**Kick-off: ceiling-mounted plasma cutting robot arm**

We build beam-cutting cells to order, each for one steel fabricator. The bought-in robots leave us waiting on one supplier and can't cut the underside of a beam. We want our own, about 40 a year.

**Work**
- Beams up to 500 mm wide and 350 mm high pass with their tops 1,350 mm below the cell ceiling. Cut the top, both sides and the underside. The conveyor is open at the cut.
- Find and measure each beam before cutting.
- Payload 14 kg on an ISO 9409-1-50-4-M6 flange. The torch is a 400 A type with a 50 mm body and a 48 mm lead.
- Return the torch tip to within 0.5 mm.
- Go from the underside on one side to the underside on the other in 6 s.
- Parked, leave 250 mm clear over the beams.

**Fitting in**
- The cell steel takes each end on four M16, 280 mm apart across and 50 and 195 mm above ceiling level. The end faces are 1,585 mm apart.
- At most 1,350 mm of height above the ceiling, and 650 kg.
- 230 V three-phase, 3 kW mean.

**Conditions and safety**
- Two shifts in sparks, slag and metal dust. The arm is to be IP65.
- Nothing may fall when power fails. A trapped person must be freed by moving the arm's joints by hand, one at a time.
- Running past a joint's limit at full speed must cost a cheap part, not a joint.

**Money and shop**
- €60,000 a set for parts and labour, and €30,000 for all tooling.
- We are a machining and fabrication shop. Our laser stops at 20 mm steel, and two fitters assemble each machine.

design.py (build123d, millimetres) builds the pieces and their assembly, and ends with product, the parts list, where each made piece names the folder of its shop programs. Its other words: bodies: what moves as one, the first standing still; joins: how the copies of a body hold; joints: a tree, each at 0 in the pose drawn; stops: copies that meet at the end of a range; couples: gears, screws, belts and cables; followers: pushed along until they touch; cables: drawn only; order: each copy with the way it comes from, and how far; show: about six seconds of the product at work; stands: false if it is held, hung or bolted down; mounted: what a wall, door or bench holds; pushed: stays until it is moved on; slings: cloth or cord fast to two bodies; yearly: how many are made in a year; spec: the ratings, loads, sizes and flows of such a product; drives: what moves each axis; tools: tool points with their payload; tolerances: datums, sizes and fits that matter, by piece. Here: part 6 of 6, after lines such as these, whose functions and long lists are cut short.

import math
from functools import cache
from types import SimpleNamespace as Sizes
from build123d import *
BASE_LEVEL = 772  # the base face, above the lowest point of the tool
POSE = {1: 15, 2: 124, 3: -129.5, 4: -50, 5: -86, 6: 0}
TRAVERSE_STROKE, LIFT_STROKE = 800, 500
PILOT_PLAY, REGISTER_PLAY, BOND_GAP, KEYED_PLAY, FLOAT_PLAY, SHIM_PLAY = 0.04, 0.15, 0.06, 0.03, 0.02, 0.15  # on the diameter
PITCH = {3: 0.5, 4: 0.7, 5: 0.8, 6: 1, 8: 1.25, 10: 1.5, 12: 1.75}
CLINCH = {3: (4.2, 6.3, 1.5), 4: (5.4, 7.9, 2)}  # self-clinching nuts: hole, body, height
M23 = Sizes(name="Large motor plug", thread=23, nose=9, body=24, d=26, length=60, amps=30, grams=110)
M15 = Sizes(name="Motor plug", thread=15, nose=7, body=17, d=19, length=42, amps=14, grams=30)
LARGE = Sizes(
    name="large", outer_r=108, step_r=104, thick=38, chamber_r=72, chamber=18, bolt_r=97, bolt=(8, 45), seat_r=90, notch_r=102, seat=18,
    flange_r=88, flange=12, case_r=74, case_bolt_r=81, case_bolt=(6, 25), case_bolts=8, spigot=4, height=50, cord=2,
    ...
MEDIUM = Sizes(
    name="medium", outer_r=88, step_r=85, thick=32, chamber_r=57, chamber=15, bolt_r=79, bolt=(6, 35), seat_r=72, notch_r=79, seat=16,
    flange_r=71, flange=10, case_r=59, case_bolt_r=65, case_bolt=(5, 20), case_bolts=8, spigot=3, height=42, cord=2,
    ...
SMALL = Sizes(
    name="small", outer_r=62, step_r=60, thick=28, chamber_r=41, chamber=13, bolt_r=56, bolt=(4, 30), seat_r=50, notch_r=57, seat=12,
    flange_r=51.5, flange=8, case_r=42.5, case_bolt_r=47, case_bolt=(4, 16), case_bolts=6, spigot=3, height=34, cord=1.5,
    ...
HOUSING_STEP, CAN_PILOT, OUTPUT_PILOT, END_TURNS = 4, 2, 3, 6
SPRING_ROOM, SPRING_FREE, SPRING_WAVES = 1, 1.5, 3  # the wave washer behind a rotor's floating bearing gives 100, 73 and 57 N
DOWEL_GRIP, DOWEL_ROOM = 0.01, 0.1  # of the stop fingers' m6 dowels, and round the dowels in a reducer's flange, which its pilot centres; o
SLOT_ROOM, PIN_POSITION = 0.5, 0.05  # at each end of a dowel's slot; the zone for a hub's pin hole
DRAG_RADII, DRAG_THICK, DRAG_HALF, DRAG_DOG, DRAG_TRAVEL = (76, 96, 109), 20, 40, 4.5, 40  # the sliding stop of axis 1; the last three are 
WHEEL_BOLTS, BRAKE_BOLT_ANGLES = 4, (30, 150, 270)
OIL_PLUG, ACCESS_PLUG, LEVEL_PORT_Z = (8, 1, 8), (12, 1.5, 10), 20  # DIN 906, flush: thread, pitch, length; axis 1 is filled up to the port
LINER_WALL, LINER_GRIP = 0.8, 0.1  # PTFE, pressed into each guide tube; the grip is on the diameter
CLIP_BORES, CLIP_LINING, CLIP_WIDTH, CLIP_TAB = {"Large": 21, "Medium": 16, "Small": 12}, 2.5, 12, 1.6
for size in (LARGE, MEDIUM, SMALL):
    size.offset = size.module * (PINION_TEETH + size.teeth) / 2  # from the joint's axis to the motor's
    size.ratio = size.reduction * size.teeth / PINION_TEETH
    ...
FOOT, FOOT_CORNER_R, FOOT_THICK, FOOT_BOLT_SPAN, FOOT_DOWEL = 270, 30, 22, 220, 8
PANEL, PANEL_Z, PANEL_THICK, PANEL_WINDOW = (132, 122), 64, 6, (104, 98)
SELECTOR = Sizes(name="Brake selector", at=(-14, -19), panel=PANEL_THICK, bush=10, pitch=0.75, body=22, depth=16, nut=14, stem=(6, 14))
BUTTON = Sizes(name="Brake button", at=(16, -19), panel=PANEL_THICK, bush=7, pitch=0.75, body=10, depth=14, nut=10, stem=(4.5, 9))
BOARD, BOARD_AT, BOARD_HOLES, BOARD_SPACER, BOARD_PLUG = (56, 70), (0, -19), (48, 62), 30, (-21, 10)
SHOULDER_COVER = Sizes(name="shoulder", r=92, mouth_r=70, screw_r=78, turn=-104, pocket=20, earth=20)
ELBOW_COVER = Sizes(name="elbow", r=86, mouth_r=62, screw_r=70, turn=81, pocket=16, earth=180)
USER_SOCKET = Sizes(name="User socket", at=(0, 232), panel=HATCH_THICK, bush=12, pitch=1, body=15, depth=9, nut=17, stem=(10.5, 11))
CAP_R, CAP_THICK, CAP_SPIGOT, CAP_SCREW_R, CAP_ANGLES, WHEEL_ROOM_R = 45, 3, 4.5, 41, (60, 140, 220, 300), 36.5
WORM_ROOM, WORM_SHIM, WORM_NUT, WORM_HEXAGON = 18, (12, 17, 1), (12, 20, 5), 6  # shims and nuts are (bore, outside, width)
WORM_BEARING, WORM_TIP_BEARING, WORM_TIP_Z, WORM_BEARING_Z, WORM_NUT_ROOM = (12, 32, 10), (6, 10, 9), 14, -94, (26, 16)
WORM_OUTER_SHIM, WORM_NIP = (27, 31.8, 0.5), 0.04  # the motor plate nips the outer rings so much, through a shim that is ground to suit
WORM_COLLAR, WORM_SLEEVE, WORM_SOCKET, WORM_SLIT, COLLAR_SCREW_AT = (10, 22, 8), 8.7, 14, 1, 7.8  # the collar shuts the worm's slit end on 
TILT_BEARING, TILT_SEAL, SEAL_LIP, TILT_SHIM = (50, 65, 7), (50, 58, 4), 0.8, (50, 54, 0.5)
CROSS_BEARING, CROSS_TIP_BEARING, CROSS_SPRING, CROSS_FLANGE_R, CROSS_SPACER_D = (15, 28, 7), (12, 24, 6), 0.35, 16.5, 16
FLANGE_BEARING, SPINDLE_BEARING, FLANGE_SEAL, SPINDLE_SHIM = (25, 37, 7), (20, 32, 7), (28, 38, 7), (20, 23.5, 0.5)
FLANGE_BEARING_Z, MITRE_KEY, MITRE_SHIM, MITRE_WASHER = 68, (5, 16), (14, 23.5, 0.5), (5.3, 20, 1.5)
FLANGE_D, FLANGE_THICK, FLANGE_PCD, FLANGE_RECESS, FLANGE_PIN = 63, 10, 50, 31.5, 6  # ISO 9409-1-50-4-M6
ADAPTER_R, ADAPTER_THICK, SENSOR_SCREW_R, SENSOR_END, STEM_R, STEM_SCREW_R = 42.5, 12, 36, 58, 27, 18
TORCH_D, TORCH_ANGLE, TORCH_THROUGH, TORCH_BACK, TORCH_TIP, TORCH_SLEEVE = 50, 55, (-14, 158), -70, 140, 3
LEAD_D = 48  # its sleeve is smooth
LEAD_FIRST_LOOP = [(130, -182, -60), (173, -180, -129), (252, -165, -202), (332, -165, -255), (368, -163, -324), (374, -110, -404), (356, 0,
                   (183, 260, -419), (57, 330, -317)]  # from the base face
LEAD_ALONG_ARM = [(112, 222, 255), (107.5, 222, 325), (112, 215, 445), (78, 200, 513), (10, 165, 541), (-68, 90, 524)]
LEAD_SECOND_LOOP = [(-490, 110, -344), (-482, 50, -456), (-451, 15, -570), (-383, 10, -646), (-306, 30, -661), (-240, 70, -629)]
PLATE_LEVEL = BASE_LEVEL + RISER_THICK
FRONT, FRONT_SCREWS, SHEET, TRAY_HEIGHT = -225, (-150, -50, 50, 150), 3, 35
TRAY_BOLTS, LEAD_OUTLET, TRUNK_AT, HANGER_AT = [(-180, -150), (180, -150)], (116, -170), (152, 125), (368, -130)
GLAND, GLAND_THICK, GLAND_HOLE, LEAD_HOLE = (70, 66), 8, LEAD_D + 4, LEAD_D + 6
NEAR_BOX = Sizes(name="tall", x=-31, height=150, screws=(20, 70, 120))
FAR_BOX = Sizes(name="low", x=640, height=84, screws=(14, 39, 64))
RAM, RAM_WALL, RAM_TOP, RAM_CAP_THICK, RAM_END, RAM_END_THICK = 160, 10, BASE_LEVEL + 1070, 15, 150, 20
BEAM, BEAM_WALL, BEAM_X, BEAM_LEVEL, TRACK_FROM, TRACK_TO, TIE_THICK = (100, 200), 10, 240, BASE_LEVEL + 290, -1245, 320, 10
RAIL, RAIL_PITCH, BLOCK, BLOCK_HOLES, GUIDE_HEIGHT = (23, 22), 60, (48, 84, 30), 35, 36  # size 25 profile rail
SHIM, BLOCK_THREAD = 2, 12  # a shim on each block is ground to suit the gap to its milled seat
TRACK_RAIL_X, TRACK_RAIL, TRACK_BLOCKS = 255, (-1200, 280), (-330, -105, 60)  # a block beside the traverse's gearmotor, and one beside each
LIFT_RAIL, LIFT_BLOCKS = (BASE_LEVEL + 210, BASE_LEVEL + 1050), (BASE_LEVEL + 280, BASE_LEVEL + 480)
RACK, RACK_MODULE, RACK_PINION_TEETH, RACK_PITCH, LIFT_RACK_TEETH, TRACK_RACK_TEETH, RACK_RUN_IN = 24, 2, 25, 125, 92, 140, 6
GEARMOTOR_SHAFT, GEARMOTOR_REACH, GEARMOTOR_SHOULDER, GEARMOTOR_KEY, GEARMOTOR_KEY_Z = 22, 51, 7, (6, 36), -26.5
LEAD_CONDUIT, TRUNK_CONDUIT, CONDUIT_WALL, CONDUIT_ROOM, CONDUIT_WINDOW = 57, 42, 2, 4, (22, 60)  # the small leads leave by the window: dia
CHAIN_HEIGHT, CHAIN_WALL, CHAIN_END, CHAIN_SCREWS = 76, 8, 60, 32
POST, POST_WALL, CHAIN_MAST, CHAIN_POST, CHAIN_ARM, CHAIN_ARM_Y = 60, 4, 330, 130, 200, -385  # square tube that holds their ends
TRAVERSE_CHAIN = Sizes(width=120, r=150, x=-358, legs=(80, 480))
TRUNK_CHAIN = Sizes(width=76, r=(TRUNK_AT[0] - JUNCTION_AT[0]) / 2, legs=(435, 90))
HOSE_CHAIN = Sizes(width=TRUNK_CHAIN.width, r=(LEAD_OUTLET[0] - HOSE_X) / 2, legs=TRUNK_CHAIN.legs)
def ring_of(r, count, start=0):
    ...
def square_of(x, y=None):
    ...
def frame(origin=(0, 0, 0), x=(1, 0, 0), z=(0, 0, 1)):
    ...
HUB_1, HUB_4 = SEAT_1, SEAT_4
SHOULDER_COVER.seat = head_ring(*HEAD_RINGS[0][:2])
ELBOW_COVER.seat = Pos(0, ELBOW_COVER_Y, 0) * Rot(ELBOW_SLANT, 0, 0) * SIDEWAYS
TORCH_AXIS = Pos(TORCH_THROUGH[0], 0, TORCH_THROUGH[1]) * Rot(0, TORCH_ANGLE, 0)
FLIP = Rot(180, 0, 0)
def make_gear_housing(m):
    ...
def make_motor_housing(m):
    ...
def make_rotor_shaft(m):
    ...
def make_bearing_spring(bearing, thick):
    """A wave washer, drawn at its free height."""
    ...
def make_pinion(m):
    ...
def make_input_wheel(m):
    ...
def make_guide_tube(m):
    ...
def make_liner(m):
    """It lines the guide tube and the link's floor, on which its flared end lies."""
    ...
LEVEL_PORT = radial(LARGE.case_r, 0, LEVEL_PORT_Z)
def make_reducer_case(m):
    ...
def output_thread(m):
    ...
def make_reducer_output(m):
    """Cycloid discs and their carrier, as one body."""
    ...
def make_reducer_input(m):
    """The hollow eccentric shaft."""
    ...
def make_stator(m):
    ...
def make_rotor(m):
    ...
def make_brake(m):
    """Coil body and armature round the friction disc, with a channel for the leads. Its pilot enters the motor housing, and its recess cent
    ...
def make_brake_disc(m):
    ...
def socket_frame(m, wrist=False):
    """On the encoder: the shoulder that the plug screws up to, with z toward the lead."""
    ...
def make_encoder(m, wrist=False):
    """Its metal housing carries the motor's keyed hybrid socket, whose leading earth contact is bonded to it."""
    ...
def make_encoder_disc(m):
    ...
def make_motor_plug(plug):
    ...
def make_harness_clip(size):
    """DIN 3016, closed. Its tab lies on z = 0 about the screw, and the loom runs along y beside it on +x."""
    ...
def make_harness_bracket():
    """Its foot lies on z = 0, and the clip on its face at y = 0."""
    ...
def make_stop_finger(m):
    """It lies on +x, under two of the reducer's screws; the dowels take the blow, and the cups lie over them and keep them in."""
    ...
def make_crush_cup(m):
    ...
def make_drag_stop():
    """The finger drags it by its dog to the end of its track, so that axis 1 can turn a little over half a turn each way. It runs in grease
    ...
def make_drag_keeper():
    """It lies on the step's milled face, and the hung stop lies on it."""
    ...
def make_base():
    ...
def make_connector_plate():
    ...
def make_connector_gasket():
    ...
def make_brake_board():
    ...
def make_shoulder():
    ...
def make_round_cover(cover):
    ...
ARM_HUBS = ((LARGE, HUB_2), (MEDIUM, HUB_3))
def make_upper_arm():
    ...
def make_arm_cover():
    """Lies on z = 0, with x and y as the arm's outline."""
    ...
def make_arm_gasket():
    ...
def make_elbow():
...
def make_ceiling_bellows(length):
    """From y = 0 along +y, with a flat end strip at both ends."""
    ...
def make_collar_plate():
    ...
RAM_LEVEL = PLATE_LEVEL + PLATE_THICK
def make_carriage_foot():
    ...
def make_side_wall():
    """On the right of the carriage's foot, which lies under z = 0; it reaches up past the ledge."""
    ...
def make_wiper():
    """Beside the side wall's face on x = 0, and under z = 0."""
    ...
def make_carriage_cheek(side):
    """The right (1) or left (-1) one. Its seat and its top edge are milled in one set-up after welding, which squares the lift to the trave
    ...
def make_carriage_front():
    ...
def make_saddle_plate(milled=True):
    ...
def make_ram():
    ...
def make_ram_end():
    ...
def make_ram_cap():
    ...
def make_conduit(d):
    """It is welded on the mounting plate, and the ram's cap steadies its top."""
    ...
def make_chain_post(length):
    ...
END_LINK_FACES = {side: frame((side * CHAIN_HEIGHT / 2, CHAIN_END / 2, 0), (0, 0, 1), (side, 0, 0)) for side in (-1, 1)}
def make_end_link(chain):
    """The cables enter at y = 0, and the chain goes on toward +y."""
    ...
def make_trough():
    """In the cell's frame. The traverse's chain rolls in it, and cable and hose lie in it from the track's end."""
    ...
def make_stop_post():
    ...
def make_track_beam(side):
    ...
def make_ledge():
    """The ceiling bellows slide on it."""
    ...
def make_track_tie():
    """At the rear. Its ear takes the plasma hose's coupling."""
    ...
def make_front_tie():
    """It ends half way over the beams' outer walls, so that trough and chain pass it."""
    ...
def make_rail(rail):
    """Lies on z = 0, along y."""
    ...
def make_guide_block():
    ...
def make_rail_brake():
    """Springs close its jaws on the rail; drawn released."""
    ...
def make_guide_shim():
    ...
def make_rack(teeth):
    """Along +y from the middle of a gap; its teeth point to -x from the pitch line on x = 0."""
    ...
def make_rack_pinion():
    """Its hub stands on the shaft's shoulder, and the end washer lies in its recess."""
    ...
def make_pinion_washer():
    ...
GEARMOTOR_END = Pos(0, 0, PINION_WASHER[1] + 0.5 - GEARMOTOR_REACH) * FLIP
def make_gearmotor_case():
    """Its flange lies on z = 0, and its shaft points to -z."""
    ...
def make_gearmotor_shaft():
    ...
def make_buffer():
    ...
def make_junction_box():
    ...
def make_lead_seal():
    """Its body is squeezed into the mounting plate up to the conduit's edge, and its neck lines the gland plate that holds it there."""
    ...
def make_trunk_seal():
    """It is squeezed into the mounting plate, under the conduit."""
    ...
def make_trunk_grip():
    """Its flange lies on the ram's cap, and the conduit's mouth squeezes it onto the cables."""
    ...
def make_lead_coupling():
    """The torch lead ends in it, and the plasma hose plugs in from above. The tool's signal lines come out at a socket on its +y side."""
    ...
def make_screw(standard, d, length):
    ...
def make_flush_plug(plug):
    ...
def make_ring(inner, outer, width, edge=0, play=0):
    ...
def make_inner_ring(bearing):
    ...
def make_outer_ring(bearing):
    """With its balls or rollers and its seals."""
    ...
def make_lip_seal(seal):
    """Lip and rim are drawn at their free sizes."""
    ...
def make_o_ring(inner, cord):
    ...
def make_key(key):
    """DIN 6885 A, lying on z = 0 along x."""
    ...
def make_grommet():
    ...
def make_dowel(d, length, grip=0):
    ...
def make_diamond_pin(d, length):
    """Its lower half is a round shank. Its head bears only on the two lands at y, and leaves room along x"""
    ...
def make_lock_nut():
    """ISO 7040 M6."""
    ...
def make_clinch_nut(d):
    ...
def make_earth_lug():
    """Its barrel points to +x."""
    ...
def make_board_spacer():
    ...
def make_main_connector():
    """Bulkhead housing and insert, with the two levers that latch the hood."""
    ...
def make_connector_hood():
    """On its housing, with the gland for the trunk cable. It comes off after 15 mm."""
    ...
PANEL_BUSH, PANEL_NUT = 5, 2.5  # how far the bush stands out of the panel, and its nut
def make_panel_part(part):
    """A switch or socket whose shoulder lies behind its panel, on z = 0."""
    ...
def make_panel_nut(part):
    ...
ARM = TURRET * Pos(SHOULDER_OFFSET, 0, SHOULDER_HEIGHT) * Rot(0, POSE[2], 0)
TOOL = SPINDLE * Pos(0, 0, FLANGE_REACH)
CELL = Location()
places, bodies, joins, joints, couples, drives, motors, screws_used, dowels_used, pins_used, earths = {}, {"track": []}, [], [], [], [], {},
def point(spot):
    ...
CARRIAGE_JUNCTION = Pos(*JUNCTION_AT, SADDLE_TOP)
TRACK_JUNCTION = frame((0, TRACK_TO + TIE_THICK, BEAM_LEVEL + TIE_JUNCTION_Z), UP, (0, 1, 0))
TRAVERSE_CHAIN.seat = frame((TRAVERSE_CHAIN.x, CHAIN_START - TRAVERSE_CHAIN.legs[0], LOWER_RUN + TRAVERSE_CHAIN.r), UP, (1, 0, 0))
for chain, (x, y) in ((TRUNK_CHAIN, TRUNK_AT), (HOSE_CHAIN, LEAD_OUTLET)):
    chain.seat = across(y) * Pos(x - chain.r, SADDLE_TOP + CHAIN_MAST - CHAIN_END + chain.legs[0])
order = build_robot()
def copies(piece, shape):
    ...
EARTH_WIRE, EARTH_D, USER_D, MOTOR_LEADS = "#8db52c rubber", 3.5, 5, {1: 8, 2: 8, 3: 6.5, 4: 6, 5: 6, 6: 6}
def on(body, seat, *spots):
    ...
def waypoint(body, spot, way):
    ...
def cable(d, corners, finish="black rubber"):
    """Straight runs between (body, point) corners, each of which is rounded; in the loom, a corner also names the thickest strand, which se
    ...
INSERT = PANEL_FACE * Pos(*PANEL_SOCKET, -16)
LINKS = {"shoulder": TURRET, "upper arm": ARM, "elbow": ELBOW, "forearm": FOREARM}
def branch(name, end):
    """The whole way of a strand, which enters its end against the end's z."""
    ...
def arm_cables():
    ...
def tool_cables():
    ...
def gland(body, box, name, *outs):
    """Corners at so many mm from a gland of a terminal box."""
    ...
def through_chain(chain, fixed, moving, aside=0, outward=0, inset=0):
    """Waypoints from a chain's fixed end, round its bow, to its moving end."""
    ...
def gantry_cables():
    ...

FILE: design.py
def energy_chains():
    """The links between each pair of end links, which keep the cables inside them to their bend."""
    runs = ((TRAVERSE_CHAIN, "track", "carriage"), (TRUNK_CHAIN, "carriage", "ram"), (HOSE_CHAIN, "carriage", "ram"))
    return [{"d": CHAIN_HEIGHT, "finish": "black plastic", "through": through_chain(chain, fixed, moving, aside, inset=CHAIN_END)}
            for chain, fixed, moving in runs for aside in sorted({side * (chain.width - CHAIN_HEIGHT) / 2 for side in (-1, 1)})]


def earth_wires():
    """From each ring terminal to a terminal box or the main connector."""
    lug = lambda name, out=14: on(*earths[name], (0, 0, 0), (out, 0, 0))
    ways = [lug("carriage") + gland("carriage", CARRIAGE_JUNCTION, "earth", 8, 0), lug("track") + gland("track", TRACK_JUNCTION, "earth", 8, 0),
            lug("base") + on("ram", INSERT, (30, 0, -22), (30, 0, 0))]
    return [cable(EARTH_D, way, EARTH_WIRE) for way in ways + [branch(link, earths[link][1] * Rot(0, 90, 0)) for link in LINKS]]


def torch_lead():
    """Comes down beside the ram, and hangs in two loops from the gland, by the hanger and the clip on the upper arm, to the torch."""
    level = Pos(0, 0, BASE_LEVEL)
    spots = on("ram", Pos(LEAD_OUTLET), (0, 0, RAM_TOP), (0, 0, RAM_LEVEL), (0, 0, PLATE_LEVEL - SHEET - GLAND_THICK), (0, 0, BASE_LEVEL - 5)) + on("ram", level, *LEAD_FIRST_LOOP) + on("upper arm", ARM, *LEAD_ALONG_ARM)
    spots += on("elbow", level, *LEAD_SECOND_LOOP[:1]) + on("forearm", level, *LEAD_SECOND_LOOP[1:]) + on("flange", TOOL * TORCH_AXIS, (0, 0, TORCH_BACK - 45), (0, 0, TORCH_BACK))
    runs = [(b - a).normalized() for (_, a), (_, b) in zip(spots, spots[1:])]
    return {"d": LEAD_D, "finish": "#9a9c92 rubber", "through": [waypoint(*spot, before + after) for spot, before, after in zip(spots, runs[:1] + runs, runs + runs[-1:])]}


cables = [torch_lead(), *arm_cables(), *tool_cables(), *gantry_cables(), *energy_chains(), *earth_wires()]


if __name__ == "__main__":
    assembly = Compound(children=[
        *copies("Track tie", make_track_tie()),  # Track tie
        *copies("Front tie", make_front_tie()),  # Front tie
        *copies("Left track beam", make_track_beam(-1)),  # Left track beam
        *copies("Right track beam", make_track_beam(1)),  # Right track beam
        *copies("Traverse rail", make_rail(TRACK_RAIL)),  # Traverse rail
        *copies("Traverse block", make_guide_block()),  # Traverse block
        *copies("Traverse rack", make_rack(TRACK_RACK_TEETH)),  # Traverse rack
        *copies("Guide shim", make_guide_shim()),  # Guide shim
        *copies("Saddle plate", make_saddle_plate()),  # Saddle plate
        *copies("Lead conduit", make_conduit(LEAD_CONDUIT)),  # Lead conduit
        *copies("Trunk conduit", make_conduit(TRUNK_CONDUIT)),  # Trunk conduit
        *copies("Trunk seal", make_trunk_seal()),  # Trunk seal
        *copies("Carriage foot", make_carriage_foot()),  # Carriage foot
        *copies("Carriage cheek", make_carriage_cheek(1)),  # Carriage cheek
        *copies("Left carriage cheek", make_carriage_cheek(-1)),  # Left carriage cheek
        *copies("Side wall", make_side_wall()),  # Side wall
        *copies("Wiper", make_wiper()),  # Wiper
        *copies("Carriage front", make_carriage_front()),  # Carriage front
        *copies("Mounting plate", make_mounting_plate()),  # Mounting plate
        *copies("Ram", make_ram()),  # Ram
        *copies("Ram end", make_ram_end()),  # Ram end
        *copies("Stop post", make_stop_post()),  # Stop post
        *copies("Buffer", make_buffer()),  # Buffer
        *copies("Earth lug", make_earth_lug()),  # Earth lug
        *copies("Lift rail", make_rail(LIFT_RAIL)),  # Lift rail
        *copies("Lift block", make_guide_block()),  # Lift block
        *copies("Rail brake", make_rail_brake()),  # Rail brake
        *copies("Lift rack", make_rack(LIFT_RACK_TEETH)),  # Lift rack
        *copies("Lift bellows", make_lift_bellows()),  # Lift bellows
        *copies("Gearmotor case", make_gearmotor_case()),  # Gearmotor case
        *copies("Gearmotor shaft", make_gearmotor_shaft()),  # Gearmotor shaft
        *copies("Key 6x36", make_key(GEARMOTOR_KEY)),  # Key 6x36
        *copies("Rack pinion", make_rack_pinion()),  # Rack pinion
        *copies("Pinion washer", make_pinion_washer()),  # Pinion washer
        *copies("Ram cap", make_ram_cap()),  # Ram cap
        *copies("Trunk grip", make_trunk_grip()),  # Trunk grip
        *copies("Lead coupling", make_lead_coupling()),  # Lead coupling
        *copies("Junction box", make_junction_box()),  # Junction box
        *copies("Trough", make_trough()),  # Trough
        *copies("Chain mast", make_chain_post(CHAIN_MAST)),  # Chain mast
        *copies("Chain post", make_chain_post(CHAIN_POST)),  # Chain post
        *copies("Chain arm", make_chain_post(CHAIN_ARM)),  # Chain arm
        *copies("Traverse chain end", make_end_link(TRAVERSE_CHAIN)),  # Traverse chain end
        *copies("Lift chain end", make_end_link(TRUNK_CHAIN)),  # Lift chain end
        *copies("Collar plate", make_collar_plate()),  # Collar plate
        *copies("Side strip", make_side_strip()),  # Side strip
        *copies("Front ceiling bellows", make_ceiling_bellows(FRONT - TRACK_FROM)),  # Front ceiling bellows
        *copies("Rear ceiling bellows", make_ceiling_bellows(TRACK_TO - PLATE_BACK - SHEET)),  # Rear ceiling bellows
        *copies("Ledge", make_ledge()),  # Ledge
        *copies("Riser", make_riser()),  # Riser
        *copies("Base dowel", make_dowel(FOOT_DOWEL, 32)),  # Base dowel
        *copies("Tray", make_tray()),  # Tray
        *copies("Tall box frame", make_box_frame(NEAR_BOX)),  # Tall box frame
        *copies("Clinch nut M3", make_clinch_nut(3)),  # Clinch nut M3
        *copies("Low box frame", make_box_frame(FAR_BOX)),  # Low box frame
        *copies("Grommet", make_grommet()),  # Grommet
        *copies("Line laser", make_line_laser()),  # Line laser
        *copies("Lead hanger", make_lead_hanger()),  # Lead hanger
        *copies("Lock nut", make_lock_nut()),  # Lock nut
        *copies("Tall box cover", make_box_cover(NEAR_BOX)),  # Tall box cover
        *copies("Low box cover", make_box_cover(FAR_BOX)),  # Low box cover
        *copies("Box bottom", make_box_bottom()),  # Box bottom
        *copies("Duct cover", make_duct_cover()),  # Duct cover
        *copies("Clinch nut M4", make_clinch_nut(4)),  # Clinch nut M4
        *copies("Lead seal", make_lead_seal()),  # Lead seal
        *copies("Gland plate", make_gland_plate()),  # Gland plate
        *copies("Shoulder", make_shoulder()),  # Shoulder
        *copies("Large gear housing", make_gear_housing(LARGE)),  # Large gear housing
        *copies("Large tube seal", make_lip_seal(LARGE.tube_seal)),  # Large tube seal
        *copies("Large shaft seal", make_lip_seal(LARGE.seal)),  # Large shaft seal
        *copies("Large rotor shaft", make_rotor_shaft(LARGE)),  # Large rotor shaft
        *copies("Large rotor", make_rotor(LARGE)),  # Large rotor
        *copies("Large motor bearing inner ring", make_inner_ring(LARGE.bearing)),  # Large motor bearing inner ring
        *copies("Large motor bearing outer ring", make_outer_ring(LARGE.bearing)),  # Large motor bearing outer ring
        *copies("Key 3x8", make_key(LARGE.key)),  # Key 3x8
        *copies("Large motor housing", make_motor_housing(LARGE)),  # Large motor housing
        *copies("Large stator", make_stator(LARGE)),  # Large stator
        *copies("Large bearing spring", make_bearing_spring(LARGE.bearing, LARGE.spring)),  # Large bearing spring
        *copies("Large brake", make_brake(LARGE)),  # Large brake
        *copies("Large brake disc", make_brake_disc(LARGE)),  # Large brake disc
        *copies("Large encoder", make_encoder(LARGE)),  # Large encoder
        *copies("Large encoder disc", make_encoder_disc(LARGE)),  # Large encoder disc
        *copies("Large pinion", make_pinion(LARGE)),  # Large pinion
        *copies("Large housing O-ring", make_o_ring(2 * LARGE.chamber_r, LARGE.cord)),  # Large housing O-ring
        *copies("Large reducer case", make_reducer_case(LARGE)),  # Large reducer case
        *copies("Large reducer output", make_reducer_output(LARGE)),  # Large reducer output
        *copies("Large reducer input", make_reducer_input(LARGE)),  # Large reducer input
        *copies("Large output bearing outer ring", make_outer_ring(LARGE.cross_roller)),  # Large output bearing outer ring
        *copies("Large output bearing inner ring", make_inner_ring(LARGE.cross_roller)),  # Large output bearing inner ring
        *copies("Large output seal", make_lip_seal((*LARGE.cross_roller[:2], 5))),  # Large output seal
        *copies("Large input wheel", make_input_wheel(LARGE)),  # Large input wheel
        *copies("Large guide tube", make_guide_tube(LARGE)),  # Large guide tube
        *copies("Large stop finger", make_stop_finger(LARGE)),  # Large stop finger
        *copies("Large crush cup", make_crush_cup(LARGE)),  # Large crush cup
        *copies("Hardened dowel 6x32", make_dowel(*LARGE.stop_dowel, DOWEL_GRIP)),  # Hardened dowel 6x32
        *copies("Large liner", make_liner(LARGE)),  # Large liner
        *copies("Base", make_base()),  # Base
        *copies("Drag stop", make_drag_stop()),  # Drag stop
        *copies("Drag keeper", make_drag_keeper()),  # Drag keeper
        *copies("Flush plug M8", make_flush_plug(OIL_PLUG)),  # Flush plug M8
        *copies("Flush plug M12", make_flush_plug(ACCESS_PLUG)),  # Flush plug M12
        *copies("Large motor plug", make_motor_plug(M23)),  # Large motor plug
        *copies("Motor plug", make_motor_plug(M15)),  # Motor plug
        *copies("Upper arm", make_upper_arm()),  # Upper arm
        *copies("Elbow", make_elbow()),  # Elbow
        *copies("Medium gear housing", make_gear_housing(MEDIUM)),  # Medium gear housing
        *copies("Medium tube seal", make_lip_seal(MEDIUM.tube_seal)),  # Medium tube seal
        *copies("Medium shaft seal", make_lip_seal(MEDIUM.seal)),  # Medium shaft seal
        *copies("Medium rotor shaft", make_rotor_shaft(MEDIUM)),  # Medium rotor shaft
        *copies("Medium rotor", make_rotor(MEDIUM)),  # Medium rotor
        *copies("Medium motor bearing inner ring", make_inner_ring(MEDIUM.bearing)),  # Medium motor bearing inner ring
        *copies("Medium motor bearing outer ring", make_outer_ring(MEDIUM.bearing)),  # Medium motor bearing outer ring
        *copies("Key 2x6", make_key(SMALL.key)),  # Key 2x6
        *copies("Medium motor housing", make_motor_housing(MEDIUM)),  # Medium motor housing
        *copies("Medium stator", make_stator(MEDIUM)),  # Medium stator
        *copies("Medium bearing spring", make_bearing_spring(MEDIUM.bearing, MEDIUM.spring)),  # Medium bearing spring
        *copies("Medium brake", make_brake(MEDIUM)),  # Medium brake
        *copies("Medium brake disc", make_brake_disc(MEDIUM)),  # Medium brake disc
        *copies("Medium encoder", make_encoder(MEDIUM)),  # Medium encoder
        *copies("Medium encoder disc", make_encoder_disc(MEDIUM)),  # Medium encoder disc
        *copies("Medium pinion", make_pinion(MEDIUM)),  # Medium pinion
        *copies("Medium housing O-ring", make_o_ring(2 * MEDIUM.chamber_r, MEDIUM.cord)),  # Medium housing O-ring
        *copies("Medium reducer case", make_reducer_case(MEDIUM)),  # Medium reducer case
        *copies("Medium reducer output", make_reducer_output(MEDIUM)),  # Medium reducer output
        *copies("Medium reducer input", make_reducer_input(MEDIUM)),  # Medium reducer input
        *copies("Medium output bearing outer ring", make_outer_ring(MEDIUM.cross_roller)),  # Medium output bearing outer ring
        *copies("Medium output bearing inner ring", make_inner_ring(MEDIUM.cross_roller)),  # Medium output bearing inner ring
        *copies("Medium output seal", make_lip_seal((*MEDIUM.cross_roller[:2], 5))),  # Medium output seal
        *copies("Medium input wheel", make_input_wheel(MEDIUM)),  # Medium input wheel
        *copies("Medium guide tube", make_guide_tube(MEDIUM)),  # Medium guide tube
        *copies("Medium stop finger", make_stop_finger(MEDIUM)),  # Medium stop finger
        *copies("Medium crush cup", make_crush_cup(MEDIUM)),  # Medium crush cup
        *copies("Hardened dowel 5x28", make_dowel(*MEDIUM.stop_dowel, DOWEL_GRIP)),  # Hardened dowel 5x28
        *copies("Medium liner", make_liner(MEDIUM)),  # Medium liner
        *copies("Small gear housing", make_gear_housing(SMALL)),  # Small gear housing
        *copies("Small tube seal", make_lip_seal(SMALL.tube_seal)),  # Small tube seal
        *copies("Small shaft seal", make_lip_seal(SMALL.seal)),  # Small shaft seal
        *copies("Small rotor shaft", make_rotor_shaft(SMALL)),  # Small rotor shaft
        *copies("Small rotor", make_rotor(SMALL)),  # Small rotor
        *copies("Small motor bearing inner ring", make_inner_ring(SMALL.bearing)),  # Small motor bearing inner ring
        *copies("Small motor bearing outer ring", make_outer_ring(SMALL.bearing)),  # Small motor bearing outer ring
        *copies("Small motor housing", make_motor_housing(SMALL)),  # Small motor housing
        *copies("Small stator", make_stator(SMALL)),  # Small stator
        *copies("Small bearing spring", make_bearing_spring(SMALL.bearing, SMALL.spring)),  # Small bearing spring
        *copies("Small brake", make_brake(SMALL)),  # Small brake
        *copies("Small brake disc", make_brake_disc(SMALL)),  # Small brake disc
        *copies("Small encoder", make_encoder(SMALL)),  # Small encoder
        *copies("Small encoder disc", make_encoder_disc(SMALL)),  # Small encoder disc
        *copies("Small pinion", make_pinion(SMALL)),  # Small pinion
        *copies("Small housing O-ring", make_o_ring(2 * SMALL.chamber_r, SMALL.cord)),  # Small housing O-ring
        *copies("Small reducer case", make_reducer_case(SMALL)),  # Small reducer case
        *copies("Small reducer output", make_reducer_output(SMALL)),  # Small reducer output
        *copies("Small reducer input", make_reducer_input(SMALL)),  # Small reducer input
        *copies("Small output bearing outer ring", make_outer_ring(SMALL.cross_roller)),  # Small output bearing outer ring
        *copies("Small output bearing inner ring", make_inner_ring(SMALL.cross_roller)),  # Small output bearing inner ring
        *copies("Small output seal", make_lip_seal((*SMALL.cross_roller[:2], 5))),  # Small output seal
        *copies("Small input wheel", make_input_wheel(SMALL)),  # Small input wheel
        *copies("Small guide tube", make_guide_tube(SMALL)),  # Small guide tube
        *copies("Small liner", make_liner(SMALL)),  # Small liner
        *copies("Forearm", make_forearm()),  # Forearm
        *copies("Wrist fork", make_wrist_fork()),  # Wrist fork
        *copies("Tilting body", make_tilting_body()),  # Tilting body
        *copies("Tilt bearing inner ring", make_inner_ring(TILT_BEARING)),  # Tilt bearing inner ring
        *copies("Tilt bearing outer ring", make_outer_ring(TILT_BEARING)),  # Tilt bearing outer ring
        *copies("Tilt seal", make_lip_seal(TILT_SEAL)),  # Tilt seal
        *copies("Tilt hub", make_tilt_hub()),  # Tilt hub
        *copies("Tilt shim", make_ring(*TILT_SHIM, play=SHIM_PLAY)),  # Tilt shim
        *copies("Tilt wheel", make_tilt_wheel()),  # Tilt wheel
        *copies("Cross shaft", make_cross_shaft()),  # Cross shaft
        *copies("Cross bearing inner ring", make_inner_ring(CROSS_BEARING)),  # Cross bearing inner ring
        *copies("Cross bearing outer ring", make_outer_ring(CROSS_BEARING)),  # Cross bearing outer ring
        *copies("Cross tip bearing inner ring", make_inner_ring(CROSS_TIP_BEARING)),  # Cross tip bearing inner ring
        *copies("Cross tip bearing outer ring", make_outer_ring(CROSS_TIP_BEARING)),  # Cross tip bearing outer ring
        *copies("Cross bearing spring", make_bearing_spring(CROSS_TIP_BEARING, CROSS_SPRING)),  # Cross bearing spring
        *copies("Cross spacer", make_cross_spacer()),  # Cross spacer
        *copies("Key 5x16", make_key(MITRE_KEY)),  # Key 5x16
        *copies("Trunnion", make_trunnion()),  # Trunnion
        *copies("Mitre gear", make_mitre_gear()),  # Mitre gear
        *copies("Mitre shim", make_ring(*MITRE_SHIM, play=SHIM_PLAY)),  # Mitre shim
        *copies("Mitre washer", make_ring(*MITRE_WASHER)),  # Mitre washer
        *copies("Roll wheel", make_roll_wheel()),  # Roll wheel
        *copies("Tilt cap", make_cheek_cap(bearing=False)),  # Tilt cap
        *copies("Cap O-ring", make_o_ring(2 * WHEEL_ROOM_R - 2.4, 1.5)),  # Cap O-ring
        *copies("Roll cap", make_cheek_cap(bearing=True)),  # Roll cap
        *copies("Tool flange", make_tool_flange()),  # Tool flange
        *copies("Flange seal", make_lip_seal(FLANGE_SEAL)),  # Flange seal
        *copies("Flange bearing inner ring", make_inner_ring(FLANGE_BEARING)),  # Flange bearing inner ring
        *copies("Flange bearing outer ring", make_outer_ring(FLANGE_BEARING)),  # Flange bearing outer ring
        *copies("Spindle housing", make_spindle_housing()),  # Spindle housing
        *copies("Spindle bearing inner ring", make_inner_ring(SPINDLE_BEARING)),  # Spindle bearing inner ring
        *copies("Spindle bearing outer ring", make_outer_ring(SPINDLE_BEARING)),  # Spindle bearing outer ring
        *copies("Spindle shim", make_ring(*SPINDLE_SHIM, play=SHIM_PLAY)),  # Spindle shim
        *copies("Needle bearing", make_ring(*WORM_TIP_BEARING, 0.3)),  # Needle bearing
        *copies("Worm", make_worm()),  # Worm
        *copies("Worm bearing inner ring", make_inner_ring(WORM_BEARING)),  # Worm bearing inner ring
        *copies("Worm bearing outer ring", make_outer_ring(WORM_BEARING)),  # Worm bearing outer ring
        *copies("Worm shim", make_ring(*WORM_SHIM, play=SHIM_PLAY)),  # Worm shim
        *copies("Worm nut", make_worm_nut()),  # Worm nut
        *copies("Worm collar", make_worm_collar()),  # Worm collar
        *copies("Worm outer shim", make_ring(*WORM_OUTER_SHIM)),  # Worm outer shim
        *copies("Wrist encoder", make_encoder(SMALL, wrist=True)),  # Wrist encoder
        *copies("Wrist encoder disc", make_encoder_disc(SMALL)),  # Wrist encoder disc
        *copies("Wrist rotor shaft", make_wrist_rotor_shaft()),  # Wrist rotor shaft
        *copies("Wrist motor plate", make_wrist_motor_plate()),  # Wrist motor plate
        *copies("Harness bracket", make_harness_bracket()),  # Harness bracket
        *copies("Large harness clip", make_harness_clip("Large")),  # Large harness clip
        *copies("Medium harness clip", make_harness_clip("Medium")),  # Medium harness clip
        *copies("Small harness clip", make_harness_clip("Small")),  # Small harness clip
        *copies("Arm gasket", make_arm_gasket()),  # Arm gasket
        *copies("Arm cover", make_arm_cover()),  # Arm cover
        *copies("Lead clip", make_clip(LEAD_D, LEAD_D / 2 + 6.5)),  # Lead clip
        *copies("Shoulder cover", make_round_cover(SHOULDER_COVER)),  # Shoulder cover
        *copies("Shoulder cover O-ring", make_o_ring(2 * SHOULDER_COVER.mouth_r - 3.2, 2)),  # Shoulder cover O-ring
        *copies("Elbow cover", make_round_cover(ELBOW_COVER)),  # Elbow cover
        *copies("Elbow cover O-ring", make_o_ring(2 * ELBOW_COVER.mouth_r - 3.2, 2)),  # Elbow cover O-ring
        *copies("Forearm gasket", make_forearm_gasket()),  # Forearm gasket
        *copies("Forearm cover", make_forearm_cover()),  # Forearm cover
        *copies("User socket", make_panel_part(USER_SOCKET)),  # User socket
        *copies("User socket nut", make_panel_nut(USER_SOCKET)),  # User socket nut
        *copies("Connector gasket", make_connector_gasket()),  # Connector gasket
        *copies("Connector plate", make_connector_plate()),  # Connector plate
        *copies("Main connector", make_main_connector()),  # Main connector
        *copies("Connector hood", make_connector_hood()),  # Connector hood
        *copies("Brake selector", make_panel_part(SELECTOR)),  # Brake selector
        *copies("Brake selector nut", make_panel_nut(SELECTOR)),  # Brake selector nut
        *copies("Brake button", make_panel_part(BUTTON)),  # Brake button
        *copies("Brake button nut", make_panel_nut(BUTTON)),  # Brake button nut
        *copies("Board spacer", make_board_spacer()),  # Board spacer
        *copies("Brake board", make_brake_board()),  # Brake board
        *copies("Flange dowel", make_dowel(FLANGE_PIN, 16)),  # Flange dowel
        *copies("Tool adapter", make_tool_adapter()),  # Tool adapter
        *copies("Shock sensor", make_shock_sensor()),  # Shock sensor
        *copies("Torch mount", make_torch_mount()),  # Torch mount
        *copies("Scanner", make_scanner()),  # Scanner
        *copies("Scanner glass", make_scanner_glass()),  # Scanner glass
        *copies("Side cover", make_side_cover()),  # Side cover
        *copies("Shield", make_shield()),  # Shield
        *copies("Torch", make_torch()),  # Torch
        *copies("Torch sleeve", make_torch_sleeve()),  # Torch sleeve
        *copies("Torch clamp", make_torch_clamp()),  # Torch clamp
        *copies("Washer M5", make_ring(*SMALL.washer)),  # Washer M5
        *copies("Washer M8", make_ring(*LARGE.washer)),  # Washer M8
        *copies("Dowel 4x10", make_dowel(4, 10)),  # Dowel 4x10

        *copies("Dowel 4x12", make_dowel(4, 12)),  # Dowel 4x12
        *copies("Dowel 5x12", make_dowel(5, 12)),  # Dowel 5x12
        *copies("Dowel 5x16", make_dowel(5, 16)),  # Dowel 5x16
        *copies("Dowel 5x28", make_dowel(5, 28)),  # Dowel 5x28
        *copies("Dowel 6x20", make_dowel(6, 20)),  # Dowel 6x20
        *copies("Dowel 6x24", make_dowel(6, 24)),  # Dowel 6x24
        *copies("Diamond pin 5x12", make_diamond_pin(*SMALL.output_pin)),  # Diamond pin 5x12
        *copies("Diamond pin 6x16", make_diamond_pin(*MEDIUM.output_pin)),  # Diamond pin 6x16
        *copies("Diamond pin 8x20", make_diamond_pin(*LARGE.output_pin)),  # Diamond pin 8x20
        *copies("Bolt M12x25", make_screw("ISO4017", 12, 25)),  # Bolt M12x25
        *copies("Button screw M3x6", make_screw("ISO7380", 3, 6)),  # Button screw M3x6
        *copies("Button screw M3x8", make_screw("ISO7380", 3, 8)),  # Button screw M3x8
        *copies("Button screw M4x8", make_screw("ISO7380", 4, 8)),  # Button screw M4x8
        *copies("Button screw M4x10", make_screw("ISO7380", 4, 10)),  # Button screw M4x10
        *copies("Button screw M4x12", make_screw("ISO7380", 4, 12)),  # Button screw M4x12
        *copies("Button screw M5x10", make_screw("ISO7380", 5, 10)),  # Button screw M5x10
        *copies("Button screw M5x12", make_screw("ISO7380", 5, 12)),  # Button screw M5x12
        *copies("Button screw M6x12", make_screw("ISO7380", 6, 12)),  # Button screw M6x12
        *copies("Button screw M8x12", make_screw("ISO7380", 8, 12)),  # Button screw M8x12
        *copies("Countersunk screw M3x8", make_screw("ISO10642", 3, 8)),  # Countersunk screw M3x8
        *copies("Countersunk screw M3x10", make_screw("ISO10642", 3, 10)),  # Countersunk screw M3x10
        *copies("Countersunk screw M3x20", make_screw("ISO10642", 3, 20)),  # Countersunk screw M3x20
        *copies("Countersunk screw M5x20", make_screw("ISO10642", 5, 20)),  # Countersunk screw M5x20
        *copies("Countersunk screw M8x20", make_screw("ISO10642", 8, 20)),  # Countersunk screw M8x20
        *copies("Countersunk screw M8x30", make_screw("ISO10642", 8, 30)),  # Countersunk screw M8x30
        *copies("Plug M5x4", make_screw("ISO7380", 5, 4)),  # Plug M5x4
        *copies("Plug M6x8", make_screw("ISO7380", 6, 8)),  # Plug M6x8
        *copies("Screw M3x8", make_screw("ISO4762", 3, 8)),  # Screw M3x8
        *copies("Screw M3x10", make_screw("ISO4762", 3, 10)),  # Screw M3x10
        *copies("Screw M3x12", make_screw("ISO4762", 3, 12)),  # Screw M3x12
        *copies("Screw M3x35", make_screw("ISO4762", 3, 35)),  # Screw M3x35
        *copies("Screw M3x40", make_screw("ISO4762", 3, 40)),  # Screw M3x40
        *copies("Screw M4x10", make_screw("ISO4762", 4, 10)),  # Screw M4x10
        *copies("Screw M4x12", make_screw("ISO4762", 4, 12)),  # Screw M4x12
        *copies("Screw M4x16", make_screw("ISO4762", 4, 16)),  # Screw M4x16
        *copies("Screw M4x30", make_screw("ISO4762", 4, 30)),  # Screw M4x30
        *copies("Screw M4x35", make_screw("ISO4762", 4, 35)),  # Screw M4x35
        *copies("Screw M4x50", make_screw("ISO4762", 4, 50)),  # Screw M4x50
        *copies("Screw M5x6", make_screw("ISO4762", 5, 6)),  # Screw M5x6
        *copies("Screw M5x8", make_screw("ISO4762", 5, 8)),  # Screw M5x8
        *copies("Screw M5x10", make_screw("ISO4762", 5, 10)),  # Screw M5x10
        *copies("Screw M5x16", make_screw("ISO4762", 5, 16)),  # Screw M5x16
        *copies("Screw M5x20", make_screw("ISO4762", 5, 20)),  # Screw M5x20
        *copies("Screw M5x25", make_screw("ISO4762", 5, 25)),  # Screw M5x25
        *copies("Screw M5x30", make_screw("ISO4762", 5, 30)),  # Screw M5x30
        *copies("Screw M5x40", make_screw("ISO4762", 5, 40)),  # Screw M5x40
        *copies("Screw M6x10", make_screw("ISO4762", 6, 10)),  # Screw M6x10
        *copies("Screw M6x12", make_screw("ISO4762", 6, 12)),  # Screw M6x12
        *copies("Screw M6x16", make_screw("ISO4762", 6, 16)),  # Screw M6x16
        *copies("Screw M6x20", make_screw("ISO4762", 6, 20)),  # Screw M6x20
        *copies("Screw M6x25", make_screw("ISO4762", 6, 25)),  # Screw M6x25
        *copies("Screw M6x30", make_screw("ISO4762", 6, 30)),  # Screw M6x30
        *copies("Screw M6x35", make_screw("ISO4762", 6, 35)),  # Screw M6x35
        *copies("Screw M6x65", make_screw("ISO4762", 6, 65)),  # Screw M6x65
        *copies("Screw M8x20", make_screw("ISO4762", 8, 20)),  # Screw M8x20
        *copies("Screw M8x25", make_screw("ISO4762", 8, 25)),  # Screw M8x25
        *copies("Screw M8x45", make_screw("ISO4762", 8, 45)),  # Screw M8x45
        *copies("Screw M12x35", make_screw("ISO4762", 12, 35)),  # Screw M12x35
        *copies("Screw M12x60", make_screw("ISO4762", 12, 60)),  # Screw M12x60
    ])

YELLOW, ORANGE, WRIST_GREY, TRACK_GREY = "#f6b400 paint", "#ea7a2c paint", "#b9b6ad paint", "#9a8462 paint"
CAST, ALLOY, STEEL, SHEET_STEEL = "aluminium A356", "aluminium 6061-T6", "mild steel S235", "steel DC01"
GEAR_STEEL, SHAFT_STEEL, RUBBER = "case-hardening steel 16MnCr5", "alloy steel 42CrMo4", "rubber NBR"


def made(material, finish, *names):
    return {name: {"folder": name.lower().replace(" ", "_"), "material": material, "finish": finish} for name in names}


def bought(name, finish, material, grams, **more):
    return {"bought": name, "finish": finish, "material": material, "grams": grams, **more}


def threads(d, spots, depth, male=False, pitch=None):
    """Threads of a bought part that run down from the given places."""
    return [{"male": male, "d": d, "pitch": pitch or PITCH[d], "from": point(spot), "to": point(spot * Pos(0, 0, -depth))} for spot in spots]


def around(seat, spots):
    return [seat * Pos(x, y) for x, y in spots]


def bearing_rings(piece, name, grams=None):
    weights = ({"material": "steel", "finish": "steel", "grams": grams * share} for share in (0.35, 0.65)) if grams else ({}, {})
    return {f"{piece} {ring} ring": {"bought": name, **weight} for ring, weight in zip(("inner", "outer"), weights)}


def lip_seal(seal):
    return bought("radial lip seal {}x{}x{} FKM".format(*seal), "black rubber", "rubber FKM", round(seal[1] / 5))


def wave_washer(bearing, thick):
    return bought(f"bearing preload washer {bearing[1]} mm, {SPRING_WAVES} waves, {thick} thick", "blackened steel", "spring steel", round(bearing[1] ** 2 * thick / 450, 1), flexible=True)


def shim(size):
    return bought("shim ring {}x{}x{}, picked or ground to suit".format(*size), "steel", "steel", round((size[1] ** 2 - size[0] ** 2) * size[2] / 160, 1))


def chain_ends(chain, grams):
    name = f"threaded end link of an energy chain, {CHAIN_HEIGHT - 2 * CHAIN_WALL} x {chain.width - 2 * CHAIN_WALL} inside"
    return bought(name, "black plastic", "PA6-GF30", grams, threads=[one for face in END_LINK_FACES.values() for one in threads(6, around(face, square_of(CHAIN_SCREWS)), CHAIN_WALL)])


def turned(*angles):
    return {f"axis {axis}": angle for axis, angle in zip(POSE, angles)}


def panel_part(part, *details):
    thread = lambda male, length: [{"male": male, "d": part.bush, "pitch": part.pitch, "from": [0, 0, length], "to": [0, 0, 0]}]
    return {part.name: bought(*details, threads=thread(True, part.panel + PANEL_BUSH)),
            f"{part.name} nut": bought(f"panel nut M{part.bush}x{part.pitch}", "nickel", "brass", round(part.nut ** 2 / 100, 1), threads=thread(False, PANEL_NUT))}


def screw(standard, d, length):
    """Socket screws are of class 12.9, and all go in with medium threadlocker, which also seals the threads that run through a wall."""
    if standard == "plug":
        return bought(f"sealing screw M{d}x{length} with FKM O-ring under its button head", "stainless steel", "stainless steel", round(d ** 2 / 14, 1), threads=threads(d, [CELL], length, True))
    return {"bought": f"{standard} M{d}x{length}"}


def encoder_pieces(name, m, grams, wrist=False):
    plug, lie = m.plug, "side" if wrist else "straight" if m is MEDIUM else "angled"
    unit = f"absolute multi-turn encoder 12 V in a metal housing with {lie} M{plug.thread} hybrid socket, bore {m.tail}"
    return {name: bought(unit, "aluminium", "aluminium", grams + plug.grams // 2, threads=threads(plug.thread, [socket_frame(m, wrist) * Pos(0, 0, plug.nose)], plug.nose, True, 1)),
            f"{name} disc": bought(unit, "steel", "steel", grams // 6)}


def motor_plug(plug):
    name = f"keyed M{plug.thread} hybrid motor plug with locking ring and cable gland, 3 poles + leading earth 630 V {plug.amps} A, and 5 screened signal poles"
    return bought(name, "nickel", "zinc", plug.grams, threads=threads(plug.thread, [Pos(0, 0, plug.nose + 0.5)], plug.nose + 0.5, pitch=1))


def module_pieces(m, bearing, motor, brake, grams):
    """grams: reducer case, output, input and bearing; stator, rotor, brake, encoder."""
    size = m.name.capitalize()
    reducer = f"hollow cycloidal reducer {m.reduction}:1, {m.name}, with crossed roller output bearing and lip seal"
    brake = f"spring-applied brake 24 V {brake}"
    motor = f"frameless servo motor 230 V {motor}, with potted end turns and thermal protector"
    return {
        **made(ALLOY, YELLOW, f"{size} gear housing"), **made(ALLOY, "aluminium", f"{size} motor housing"),
        **made(SHAFT_STEEL, "steel", f"{size} rotor shaft"), **made(GEAR_STEEL, "steel", f"{size} pinion", f"{size} input wheel"),
        **made("stainless steel 303", "stainless steel", f"{size} guide tube"),
        f"{size} reducer case": bought(reducer, "blackened steel", "steel", grams[0], threads=threads(OIL_PLUG[0], [LEVEL_PORT] * (m is LARGE), m.case_r - m.cross_roller[1] / 2 + 3, pitch=OIL_PLUG[1])),
        f"{size} reducer output": bought(reducer, "steel", "steel", grams[1], threads=threads(m.output_bolt[0], around(Pos(0, 0, m.height), ring_of(m.output_bolt_r, m.output_bolts)), output_thread(m))),
        f"{size} reducer input": bought(reducer, "steel", "steel", grams[2], threads=threads(m.wheel_bolt[0], around(Pos(0, 0, m.wheel_top) * FLIP, ring_of(m.wheel_bolt_r, WHEEL_BOLTS)), 3 * m.wheel_bolt[0])),
        **bearing_rings(f"{size} output bearing", reducer, grams[3]),
        f"{size} output seal": bought(reducer, "black rubber", "rubber FKM", m.output_r // 2),
        f"{size} stator": bought(motor, "copper", "steel", grams[4]), f"{size} rotor": bought(motor, "dark grey paint", "steel", grams[5]),
        f"{size} brake": bought(brake, "zinc steel", "steel", grams[6]), f"{size} brake disc": bought(brake, "blackened steel", "steel", grams[6] // 10),
        **encoder_pieces(f"{size} encoder", m, grams[7]),
        f"{size} liner": bought(f"thin-wall PTFE sleeve {2 * m.tube_bore_r:g} x {LINER_WALL}, cut to length and flared", "white plastic", "PTFE", round(m.tube_bore_r * (m.thick + m.height + m.floor) / 90)),
        f"{size} harness clip": bought(f"rubber-lined clip DIN 3016, {CLIP_BORES[size]} x {CLIP_WIDTH}", "zinc steel", "steel", CLIP_BORES[size] // 2),
        **bearing_rings(f"{size} motor bearing", f"BEARING {bearing}"),
        f"{size} bearing spring": wave_washer(m.bearing, m.spring),
        f"{size} shaft seal": lip_seal(m.seal), f"{size} tube seal": lip_seal(m.tube_seal),
        f"{size} housing O-ring": {"bought": f"ORING {2 * m.chamber_r}x{m.cord}"}}


GUIDE_THREADS = threads(6, around(Pos(0, 0, GUIDE_HEIGHT), square_of(BLOCK_HOLES)), BLOCK_THREAD)
GEARMOTOR_NAME = "servo motor 230 V 1.5 kW, 4.8 N m at 3000 rpm, with thermal protector, 8 N m brake, encoder and 20:1 planetary gearbox with slotted flange"
WORM_WHEEL_NAME = "throated duplex worm wheel, module 1.5, 45 teeth, CuSn12Ni, bored and drilled to order"
NUT_THREAD = {"d": WORM_NUT[0], "pitch": 1}

pieces = {
    **made("cast iron", YELLOW, "Base", "Shoulder"), **made(CAST, YELLOW, "Upper arm", "Elbow", "Forearm"),
    **made(ALLOY, YELLOW, "Shoulder cover", "Elbow cover", "Arm cover"),
    **made(ALLOY, WRIST_GREY, "Wrist fork", "Forearm cover", "Connector plate"),
    **made(ALLOY, "aluminium", "Tilt cap", "Roll cap", "Wrist motor plate", "Large crush cup", "Medium crush cup"), **made(SHEET_STEEL, "zinc steel", "Harness bracket", "Drag keeper"),
    **made(RUBBER, "black rubber", "Arm gasket", "Forearm gasket", "Connector gasket"),
    **made("FR4", "green plastic", "Brake board"),
    **made(SHAFT_STEEL, "steel", "Trunnion", "Tilt hub", "Cross shaft", "Cross spacer", "Wrist rotor shaft", "Large stop finger", "Medium stop finger", "Drag stop"),
    **made(SHAFT_STEEL, "nickel", "Tilting body", "Spindle housing"),
    **made("stainless steel 303", "stainless steel", "Tool flange"),
    **made(ALLOY, "#6f726d paint", "Tool adapter", "Torch mount", "Side cover", "Torch clamp"), **made("copper", "copper", "Shield"),
    **made(STEEL, ORANGE, "Mounting plate", "Riser", "Gland plate", "Carriage foot", "Carriage cheek", "Carriage front", "Saddle plate", "Ram", "Ram end", "Ram cap", "Stop post"),
    **made(STEEL, ORANGE, "Left carriage cheek", "Lead conduit", "Trunk conduit", "Chain mast", "Chain post", "Chain arm"),
    **made(SHEET_STEEL, ORANGE, "Tray", "Duct cover", "Tall box frame", "Tall box cover", "Low box frame", "Low box cover", "Box bottom", "Collar plate", "Side strip", "Side wall"),
    **made(STEEL, TRACK_GREY, "Left track beam", "Right track beam", "Track tie", "Front tie"), **made(SHEET_STEEL, TRACK_GREY, "Ledge", "Trough"), **made(SHEET_STEEL, "steel", "Guide shim"),
    **module_pieces(LARGE, 6003, "1.5 kW, 5 N m, 11 N m peak, 6500 rpm at most", "8 N m", (2250, 3250, 450, 700, 1950, 800, 650, 140)),
    **module_pieces(MEDIUM, 6001, "750 W, 2.3 N m, 5 N m peak, 6500 rpm at most", "3.5 N m", (1150, 1700, 220, 380, 850, 400, 300, 85)),
    **module_pieces(SMALL, 608, "300 W, 0.95 N m, 2.8 N m peak, 9500 rpm at most", "1 N m", (500, 680, 100, 130, 380, 165, 105, 40)),
    **encoder_pieces("Wrist encoder", SMALL, 40, wrist=True),
    **bearing_rings("Tilt bearing", "angular contact bearing 71810 50x65x7", 52),
    **bearing_rings("Worm bearing", "angular contact bearing 7201 B 12x32x10, of a preloaded pair", 36),
    **bearing_rings("Flange bearing", "angular contact bearing 71805 25x37x7", 21), **bearing_rings("Spindle bearing", "angular contact bearing 71804 20x32x7", 18),
    **bearing_rings("Cross bearing", "BEARING 6902"), **bearing_rings("Cross tip bearing", "BEARING 6901"), "Cross bearing spring": wave_washer(CROSS_TIP_BEARING, CROSS_SPRING),
    "Worm": bought("hardened and ground duplex worm shaft, module 1.5, one start, ends to order, with a slit hexagon socket and a 3 mm hexagon socket in its tip", "steel", "steel", 135,
                   threads=[{"male": True, **NUT_THREAD, "from": [0, 0, WORM_BEARING_Z + 1.5], "to": [0, 0, WORM_NUT_Z]}]),
    "Worm collar": bought("slit clamp collar 10 x 22 x 8 for M3", "blackened steel", "steel", 15, threads=threads(3, [COLLAR_SCREW * Pos(0, 0, -COLLAR_SCREW.position.Y - WORM_SLIT / 2)], 7)),
    "Worm nut": bought("self-locking slotted nut M12x1", "blackened steel", "steel", 7, threads=[{"male": False, **NUT_THREAD, "from": [0, 0, WORM_NUT[2]], "to": [0, 0, 0]}]),
    "Tilt wheel": bought(WORM_WHEEL_NAME + ", bore 20", "bronze", "bronze", 235), "Roll wheel": bought(WORM_WHEEL_NAME + ", bore 17", "bronze", "bronze", 195),
    "Tilt shim": shim(TILT_SHIM), "Worm shim": shim(WORM_SHIM), "Worm outer shim": shim(WORM_OUTER_SHIM), "Mitre shim": shim(MITRE_SHIM), "Spindle shim": shim(SPINDLE_SHIM),
    "Needle bearing": bought("drawn cup needle bearing HK0609 6x10x9", "steel", "steel", 2.5),
    "Flange seal": lip_seal(FLANGE_SEAL), "Tilt seal": lip_seal(TILT_SEAL),
    "Mitre gear": bought("carburised and lapped mitre gear, module 2, 18 teeth, bore 14 with keyway", "blackened steel", "steel", 75),
    "Mitre washer": bought("large washer 5.3x20x1.5", "zinc steel", "steel", 3.4),
    **{f"Key {w}x{length}": bought(f"parallel key DIN 6885 A {w}x{w}x{length}", "steel", "steel", round(w * w * length / 140, 1)) for w, length in (LARGE.key, SMALL.key, MITRE_KEY, GEARMOTOR_KEY)},
    **{f"Dowel {d}x{length}": {"bought": f"ISO2338 {d}x{length}"} for d, length in sorted(dowels_used)}, **{f"Washer M{d}": {"bought": f"ISO7089 M{d}"} for d in (5, 8)},
    **{f"Diamond pin {d}x{length}": bought(f"hardened diamond locating pin, {d} m6 shank and {d} f7 head, {length} long", "steel", "steel", round(d * d * length / 200, 1)) for d, length in sorted(pins_used)},
    **{f"Hardened dowel {d}x{length}": bought(f"hardened dowel pin ISO 8734, {d} x {length}", "steel", "steel", round(d * d * length / 162, 1)) for d, length in (LARGE.stop_dowel, MEDIUM.stop_dowel)},
    **{f"Flush plug M{d}": bought(f"taper screw plug DIN 906 M{d}x{pitch}, with thread sealant", "zinc steel", "steel", round(d * d * length / 190, 1), threads=threads(d, [CELL], length, True, pitch))
       for d, pitch, length in (OIL_PLUG, ACCESS_PLUG)},
    **{plug.name: motor_plug(plug) for plug in (M23, M15)},
    "Cap O-ring": {"bought": "ORING 70.6x1.5"}, "Shoulder cover O-ring": {"bought": "ORING 136.8x2"}, "Elbow cover O-ring": {"bought": "ORING 120.8x2"},
    "Flange dowel": {"bought": "ISO2338 6x16"}, "Base dowel": {"bought": "ISO2338 8x32"}, "Lock nut": {"bought": "ISO7040 M6"},
    **{f"Clinch nut M{d}": {"bought": f"CLINCH M{d}"} for d in CLINCH}, "Earth lug": bought("ring terminal M5 for 2.5 mm2", "tin", "copper", 1.5),
    "Main connector": bought("modular heavy-duty connector size 16B, 6 poles 40 A and 20 poles 10 A at 400 V, 36 signal poles and earth, keyed, IP65, with gasket and two levers", "grey paint", "aluminium", 300),
    "Connector hood": bought("side-entry hood size 16B with the mating insert and a gland for 22 mm cable, held by the housing's clip levers", "grey paint", "aluminium", 380),
    **panel_part(SELECTOR, "rotary switch 1 pole 7 ways 24 V 2 A IP67", "black plastic", "PBT-GF30", 20),
    **panel_part(BUTTON, "push button 24 V 2 A IP67", "black plastic", "PBT-GF30", 5),
    **panel_part(USER_SOCKET, "M12 panel socket 8 poles IP67 with cap", "nickel", "brass", 14),
    "Board spacer": bought("hexagon spacer M3x30 male-female", "brass", "brass", 6, threads=threads(3, [Pos(0, 0, BOARD_SPACER)], 8) + threads(3, [CELL], PANEL_THICK, True)),
    "Shock sensor": bought("collision sensor 24 V, 85 mm", "#3c3f3e paint", "aluminium", 700, threads=threads(5, around(Pos(0, 0, SENSOR_END), ring_of(STEM_SCREW_R, 4, 45)), 10)),
    "Torch": bought("machine plasma torch 400 A, liquid cooled, 50 mm", "#9a8478 paint", "brass", 1500),
    "Torch sleeve": bought("fire sleeve 50 mm, silicone on glass fibre", "#9a9c92 rubber", "silicone", 60),
    "Lead seal": bought("stepped grommet for a 48 mm lead and a 54 mm hole", "black rubber", "rubber NBR", 28),
    "Lead coupling": bought("bulkhead coupling for plasma torch lead, 400 A, gas and coolant, with 8-pole signal socket", "nickel", "brass", 900),
    "Trunk seal": bought("split sealing ring for a 22 mm cable and a 38 mm hole", "black rubber", "rubber NBR", 10), "Wiper": bought("self-adhesive felt strip 10 x 6", "grey felt", "felt", 8),
    "Trunk grip": bought("split strain-relief plug for a 38 mm bore, cables 22 + 5 + 5 + 3.5", "black rubber", "rubber", 28),
    "Scanner": bought("laser triangulation scanner 24 V 3 W", "black paint", "aluminium", 190), "Scanner glass": bought("protective quartz glass 66 x 14 x 2", "clear", "glass", 4),
    "Line laser": bought("laser profile sensor 24 V 5 W, with 5 m fixed lead", "black paint", "aluminium", 450, threads=threads(4, [frame((side * LASER_SCREW_X, 0, 0), z=(0, 1, 0)) for side in (-1, 1)], 10)),
    "Lead hanger": bought("hose suspension spring with stud and ring", "zinc steel", "steel", 190, threads=threads(6, [Pos(0, 0, 12)], 12, True)),
    "Lead clip": bought("pipe clip 48 mm with M8 stud", "zinc steel", "steel", 60, threads=threads(8, [CELL], 9, True)),
    "Traverse chain end": chain_ends(TRAVERSE_CHAIN, 230), "Lift chain end": chain_ends(TRUNK_CHAIN, 175),
    "Rail brake": bought("spring-applied rail brake size 25, 3000 N, released by air through its 24 V valve", "blackened steel", "steel", 950, threads=GUIDE_THREADS),
    "Lift bellows": bought("folded box bellows 410 x 400, 20 pleats", "#77705f plastic", "fabric", 1500),
    "Front ceiling bellows": bought("flat way bellows 377 wide, 22 pleats", "#9b8d6c plastic", "fabric", 600),
    "Rear ceiling bellows": bought("flat way bellows 377 wide, 22 pleats, rear", "#9b8d6c plastic", "fabric", 600),
    **{f"{name} {part}": bought(f"linear guide size 25, rail {rail[1] - rail[0]} with two blocks", "steel", "steel", grams, **more) for name, rail in (("Lift", LIFT_RAIL), ("Traverse", TRACK_RAIL))
       for part, grams, more in (("rail", 3.6 * (rail[1] - rail[0]), {}), ("block", 600, {"threads": GUIDE_THREADS}))},
    "Lift rack": bought("hardened gear rack module 2, 24 x 24 x 578", "steel", "steel", 2300), "Traverse rack": bought("hardened gear rack module 2, 24 x 24 x 880", "steel", "steel", 3500),
    "Rack pinion": bought("hardened pinion module 2, 25 teeth, bore 22 with hub and keyway", "blackened steel", "steel", 370),
    "Pinion washer": bought("countersunk shaft end washer 32 x 5 for M8", "blackened steel", "steel", 26),
    "Gearmotor case": bought(GEARMOTOR_NAME, "black paint", "steel", 8200), "Gearmotor shaft": bought(GEARMOTOR_NAME, "steel", "steel", 420, threads=threads(8, [GEARMOTOR_END], 19)),
    "Grommet": bought("cable grommet, 16 mm hole, 5 mm cable", "black rubber", "rubber", 2),
    "Buffer": bought("polyurethane buffer 40 x 30 with M8 stud", "black rubber", "rubber", 55, threads=threads(8, [CELL], 8, True)),
    "Junction box": bought("terminal block 400 V 25 A, 40 triple-deck ways, in an IP65 box with cable glands", "grey paint", "aluminium", 1900),
    **{piece: screw(*size) for piece, size in screws_used.items()},
}


def hub_tolerances(*hubs):
    """A link's pin holes are reamed in the set-up that cuts its seats and pilots, and are held close to these."""
    seats = [hub * Pos(m.output_r - 2, 0, m.height) for m, hub in hubs]
    pilots = [hub * Pos(0, 0, m.height - OUTPUT_PILOT / 2) for m, hub in hubs]
    pins = [hub * Pos(0, 0, m.height + m.floor / 2) * m.output_pin_seat for m, hub in hubs]
    return {"datums": [point(spot) for spot in seats[:1] + pilots], "features": [{"at": point(spot), "size": "H7", "position": PIN_POSITION} for spot in pins]}


product = {
    "name": "Ceiling-hung plasma cutting robot",
    "yearly": 40,
    "pieces": pieces,
    "bodies": bodies,
    "joins": joins,
    "joints": joints,
    "couples": couples,
    "drives": drives,
    "stops": [{"joint": "lift", "at": 0, "between": ["Buffer-1", "Carriage foot-1"]}, {"joint": "lift", "at": -LIFT_STROKE, "between": ["Buffer-2", "Saddle plate-1"]},
              {"joint": "traverse", "at": 0, "between": ["Saddle plate-1", "Buffer-4"]}, {"joint": "traverse", "at": -TRAVERSE_STROKE, "between": ["Saddle plate-1", "Buffer-6"]},
              *[{"joint": "drag stop", "at": side * DRAG_TRAVEL, "between": ["Drag stop-1", "Base-1"]} for side in (-1, 1)]],
    "slings": [["Lift bellows-1", "ram", "carriage"], ["Front ceiling bellows-1", "track", "carriage"], ["Rear ceiling bellows-1", "track", "carriage"]],
    "followers": [{"joint": "drag stop", "between": ["Drag stop-1", "Large crush cup-1", "Large crush cup-2"], "pushed": True}],
    "tools": [{"on": "Tool flange-1", "at": point(TOOL), "payload_kg": 14}],
    "tolerances": {"Base": hub_tolerances((LARGE, HUB_1)), "Upper arm": hub_tolerances(*ARM_HUBS), "Forearm": hub_tolerances((SMALL, HUB_4)),
                   # Pairs of dowels that take torque or a blow: their holes are reamed through the pieces as bolted together, which are then kept as a set
                   "together": [["Tilt hub", "Tilting body"], ["Large stop finger", "Large gear housing"], ["Medium stop finger", "Medium gear housing"]]},
    "cables": cables,
    "order": order,
    "show": [{"move": {"lift": -100, **turned(-17, 20, 34, 45, -21, -5)}, "seconds": 1.2}, {"move": {"traverse": -600}, "seconds": 1.6, "steady": True},
             {"move": {"axis 1": -50}, "seconds": 0.8}, {"move": turned(-40, 6, 35, 27, -28, 24), "seconds": 0.7}, {"move": {"traverse": -100}, "seconds": 1.4, "steady": True},
             {"move": {"traverse": 0, "lift": 0, **turned(0, 0, 0, 0, 0, 0)}, "seconds": 1}],
    "stands": False,
    "mounted": ["Track tie-1", "Front tie-1"],
    # IP65 holds for the arm and the terminal boxes; lift and traverse lie open above the ceiling's bellows
    "spec": {"grams": 490000, "volts": 230, "watts": 3000, "ip": 65, "mates": [["Tool flange-1", "PCD 50"]]},
}
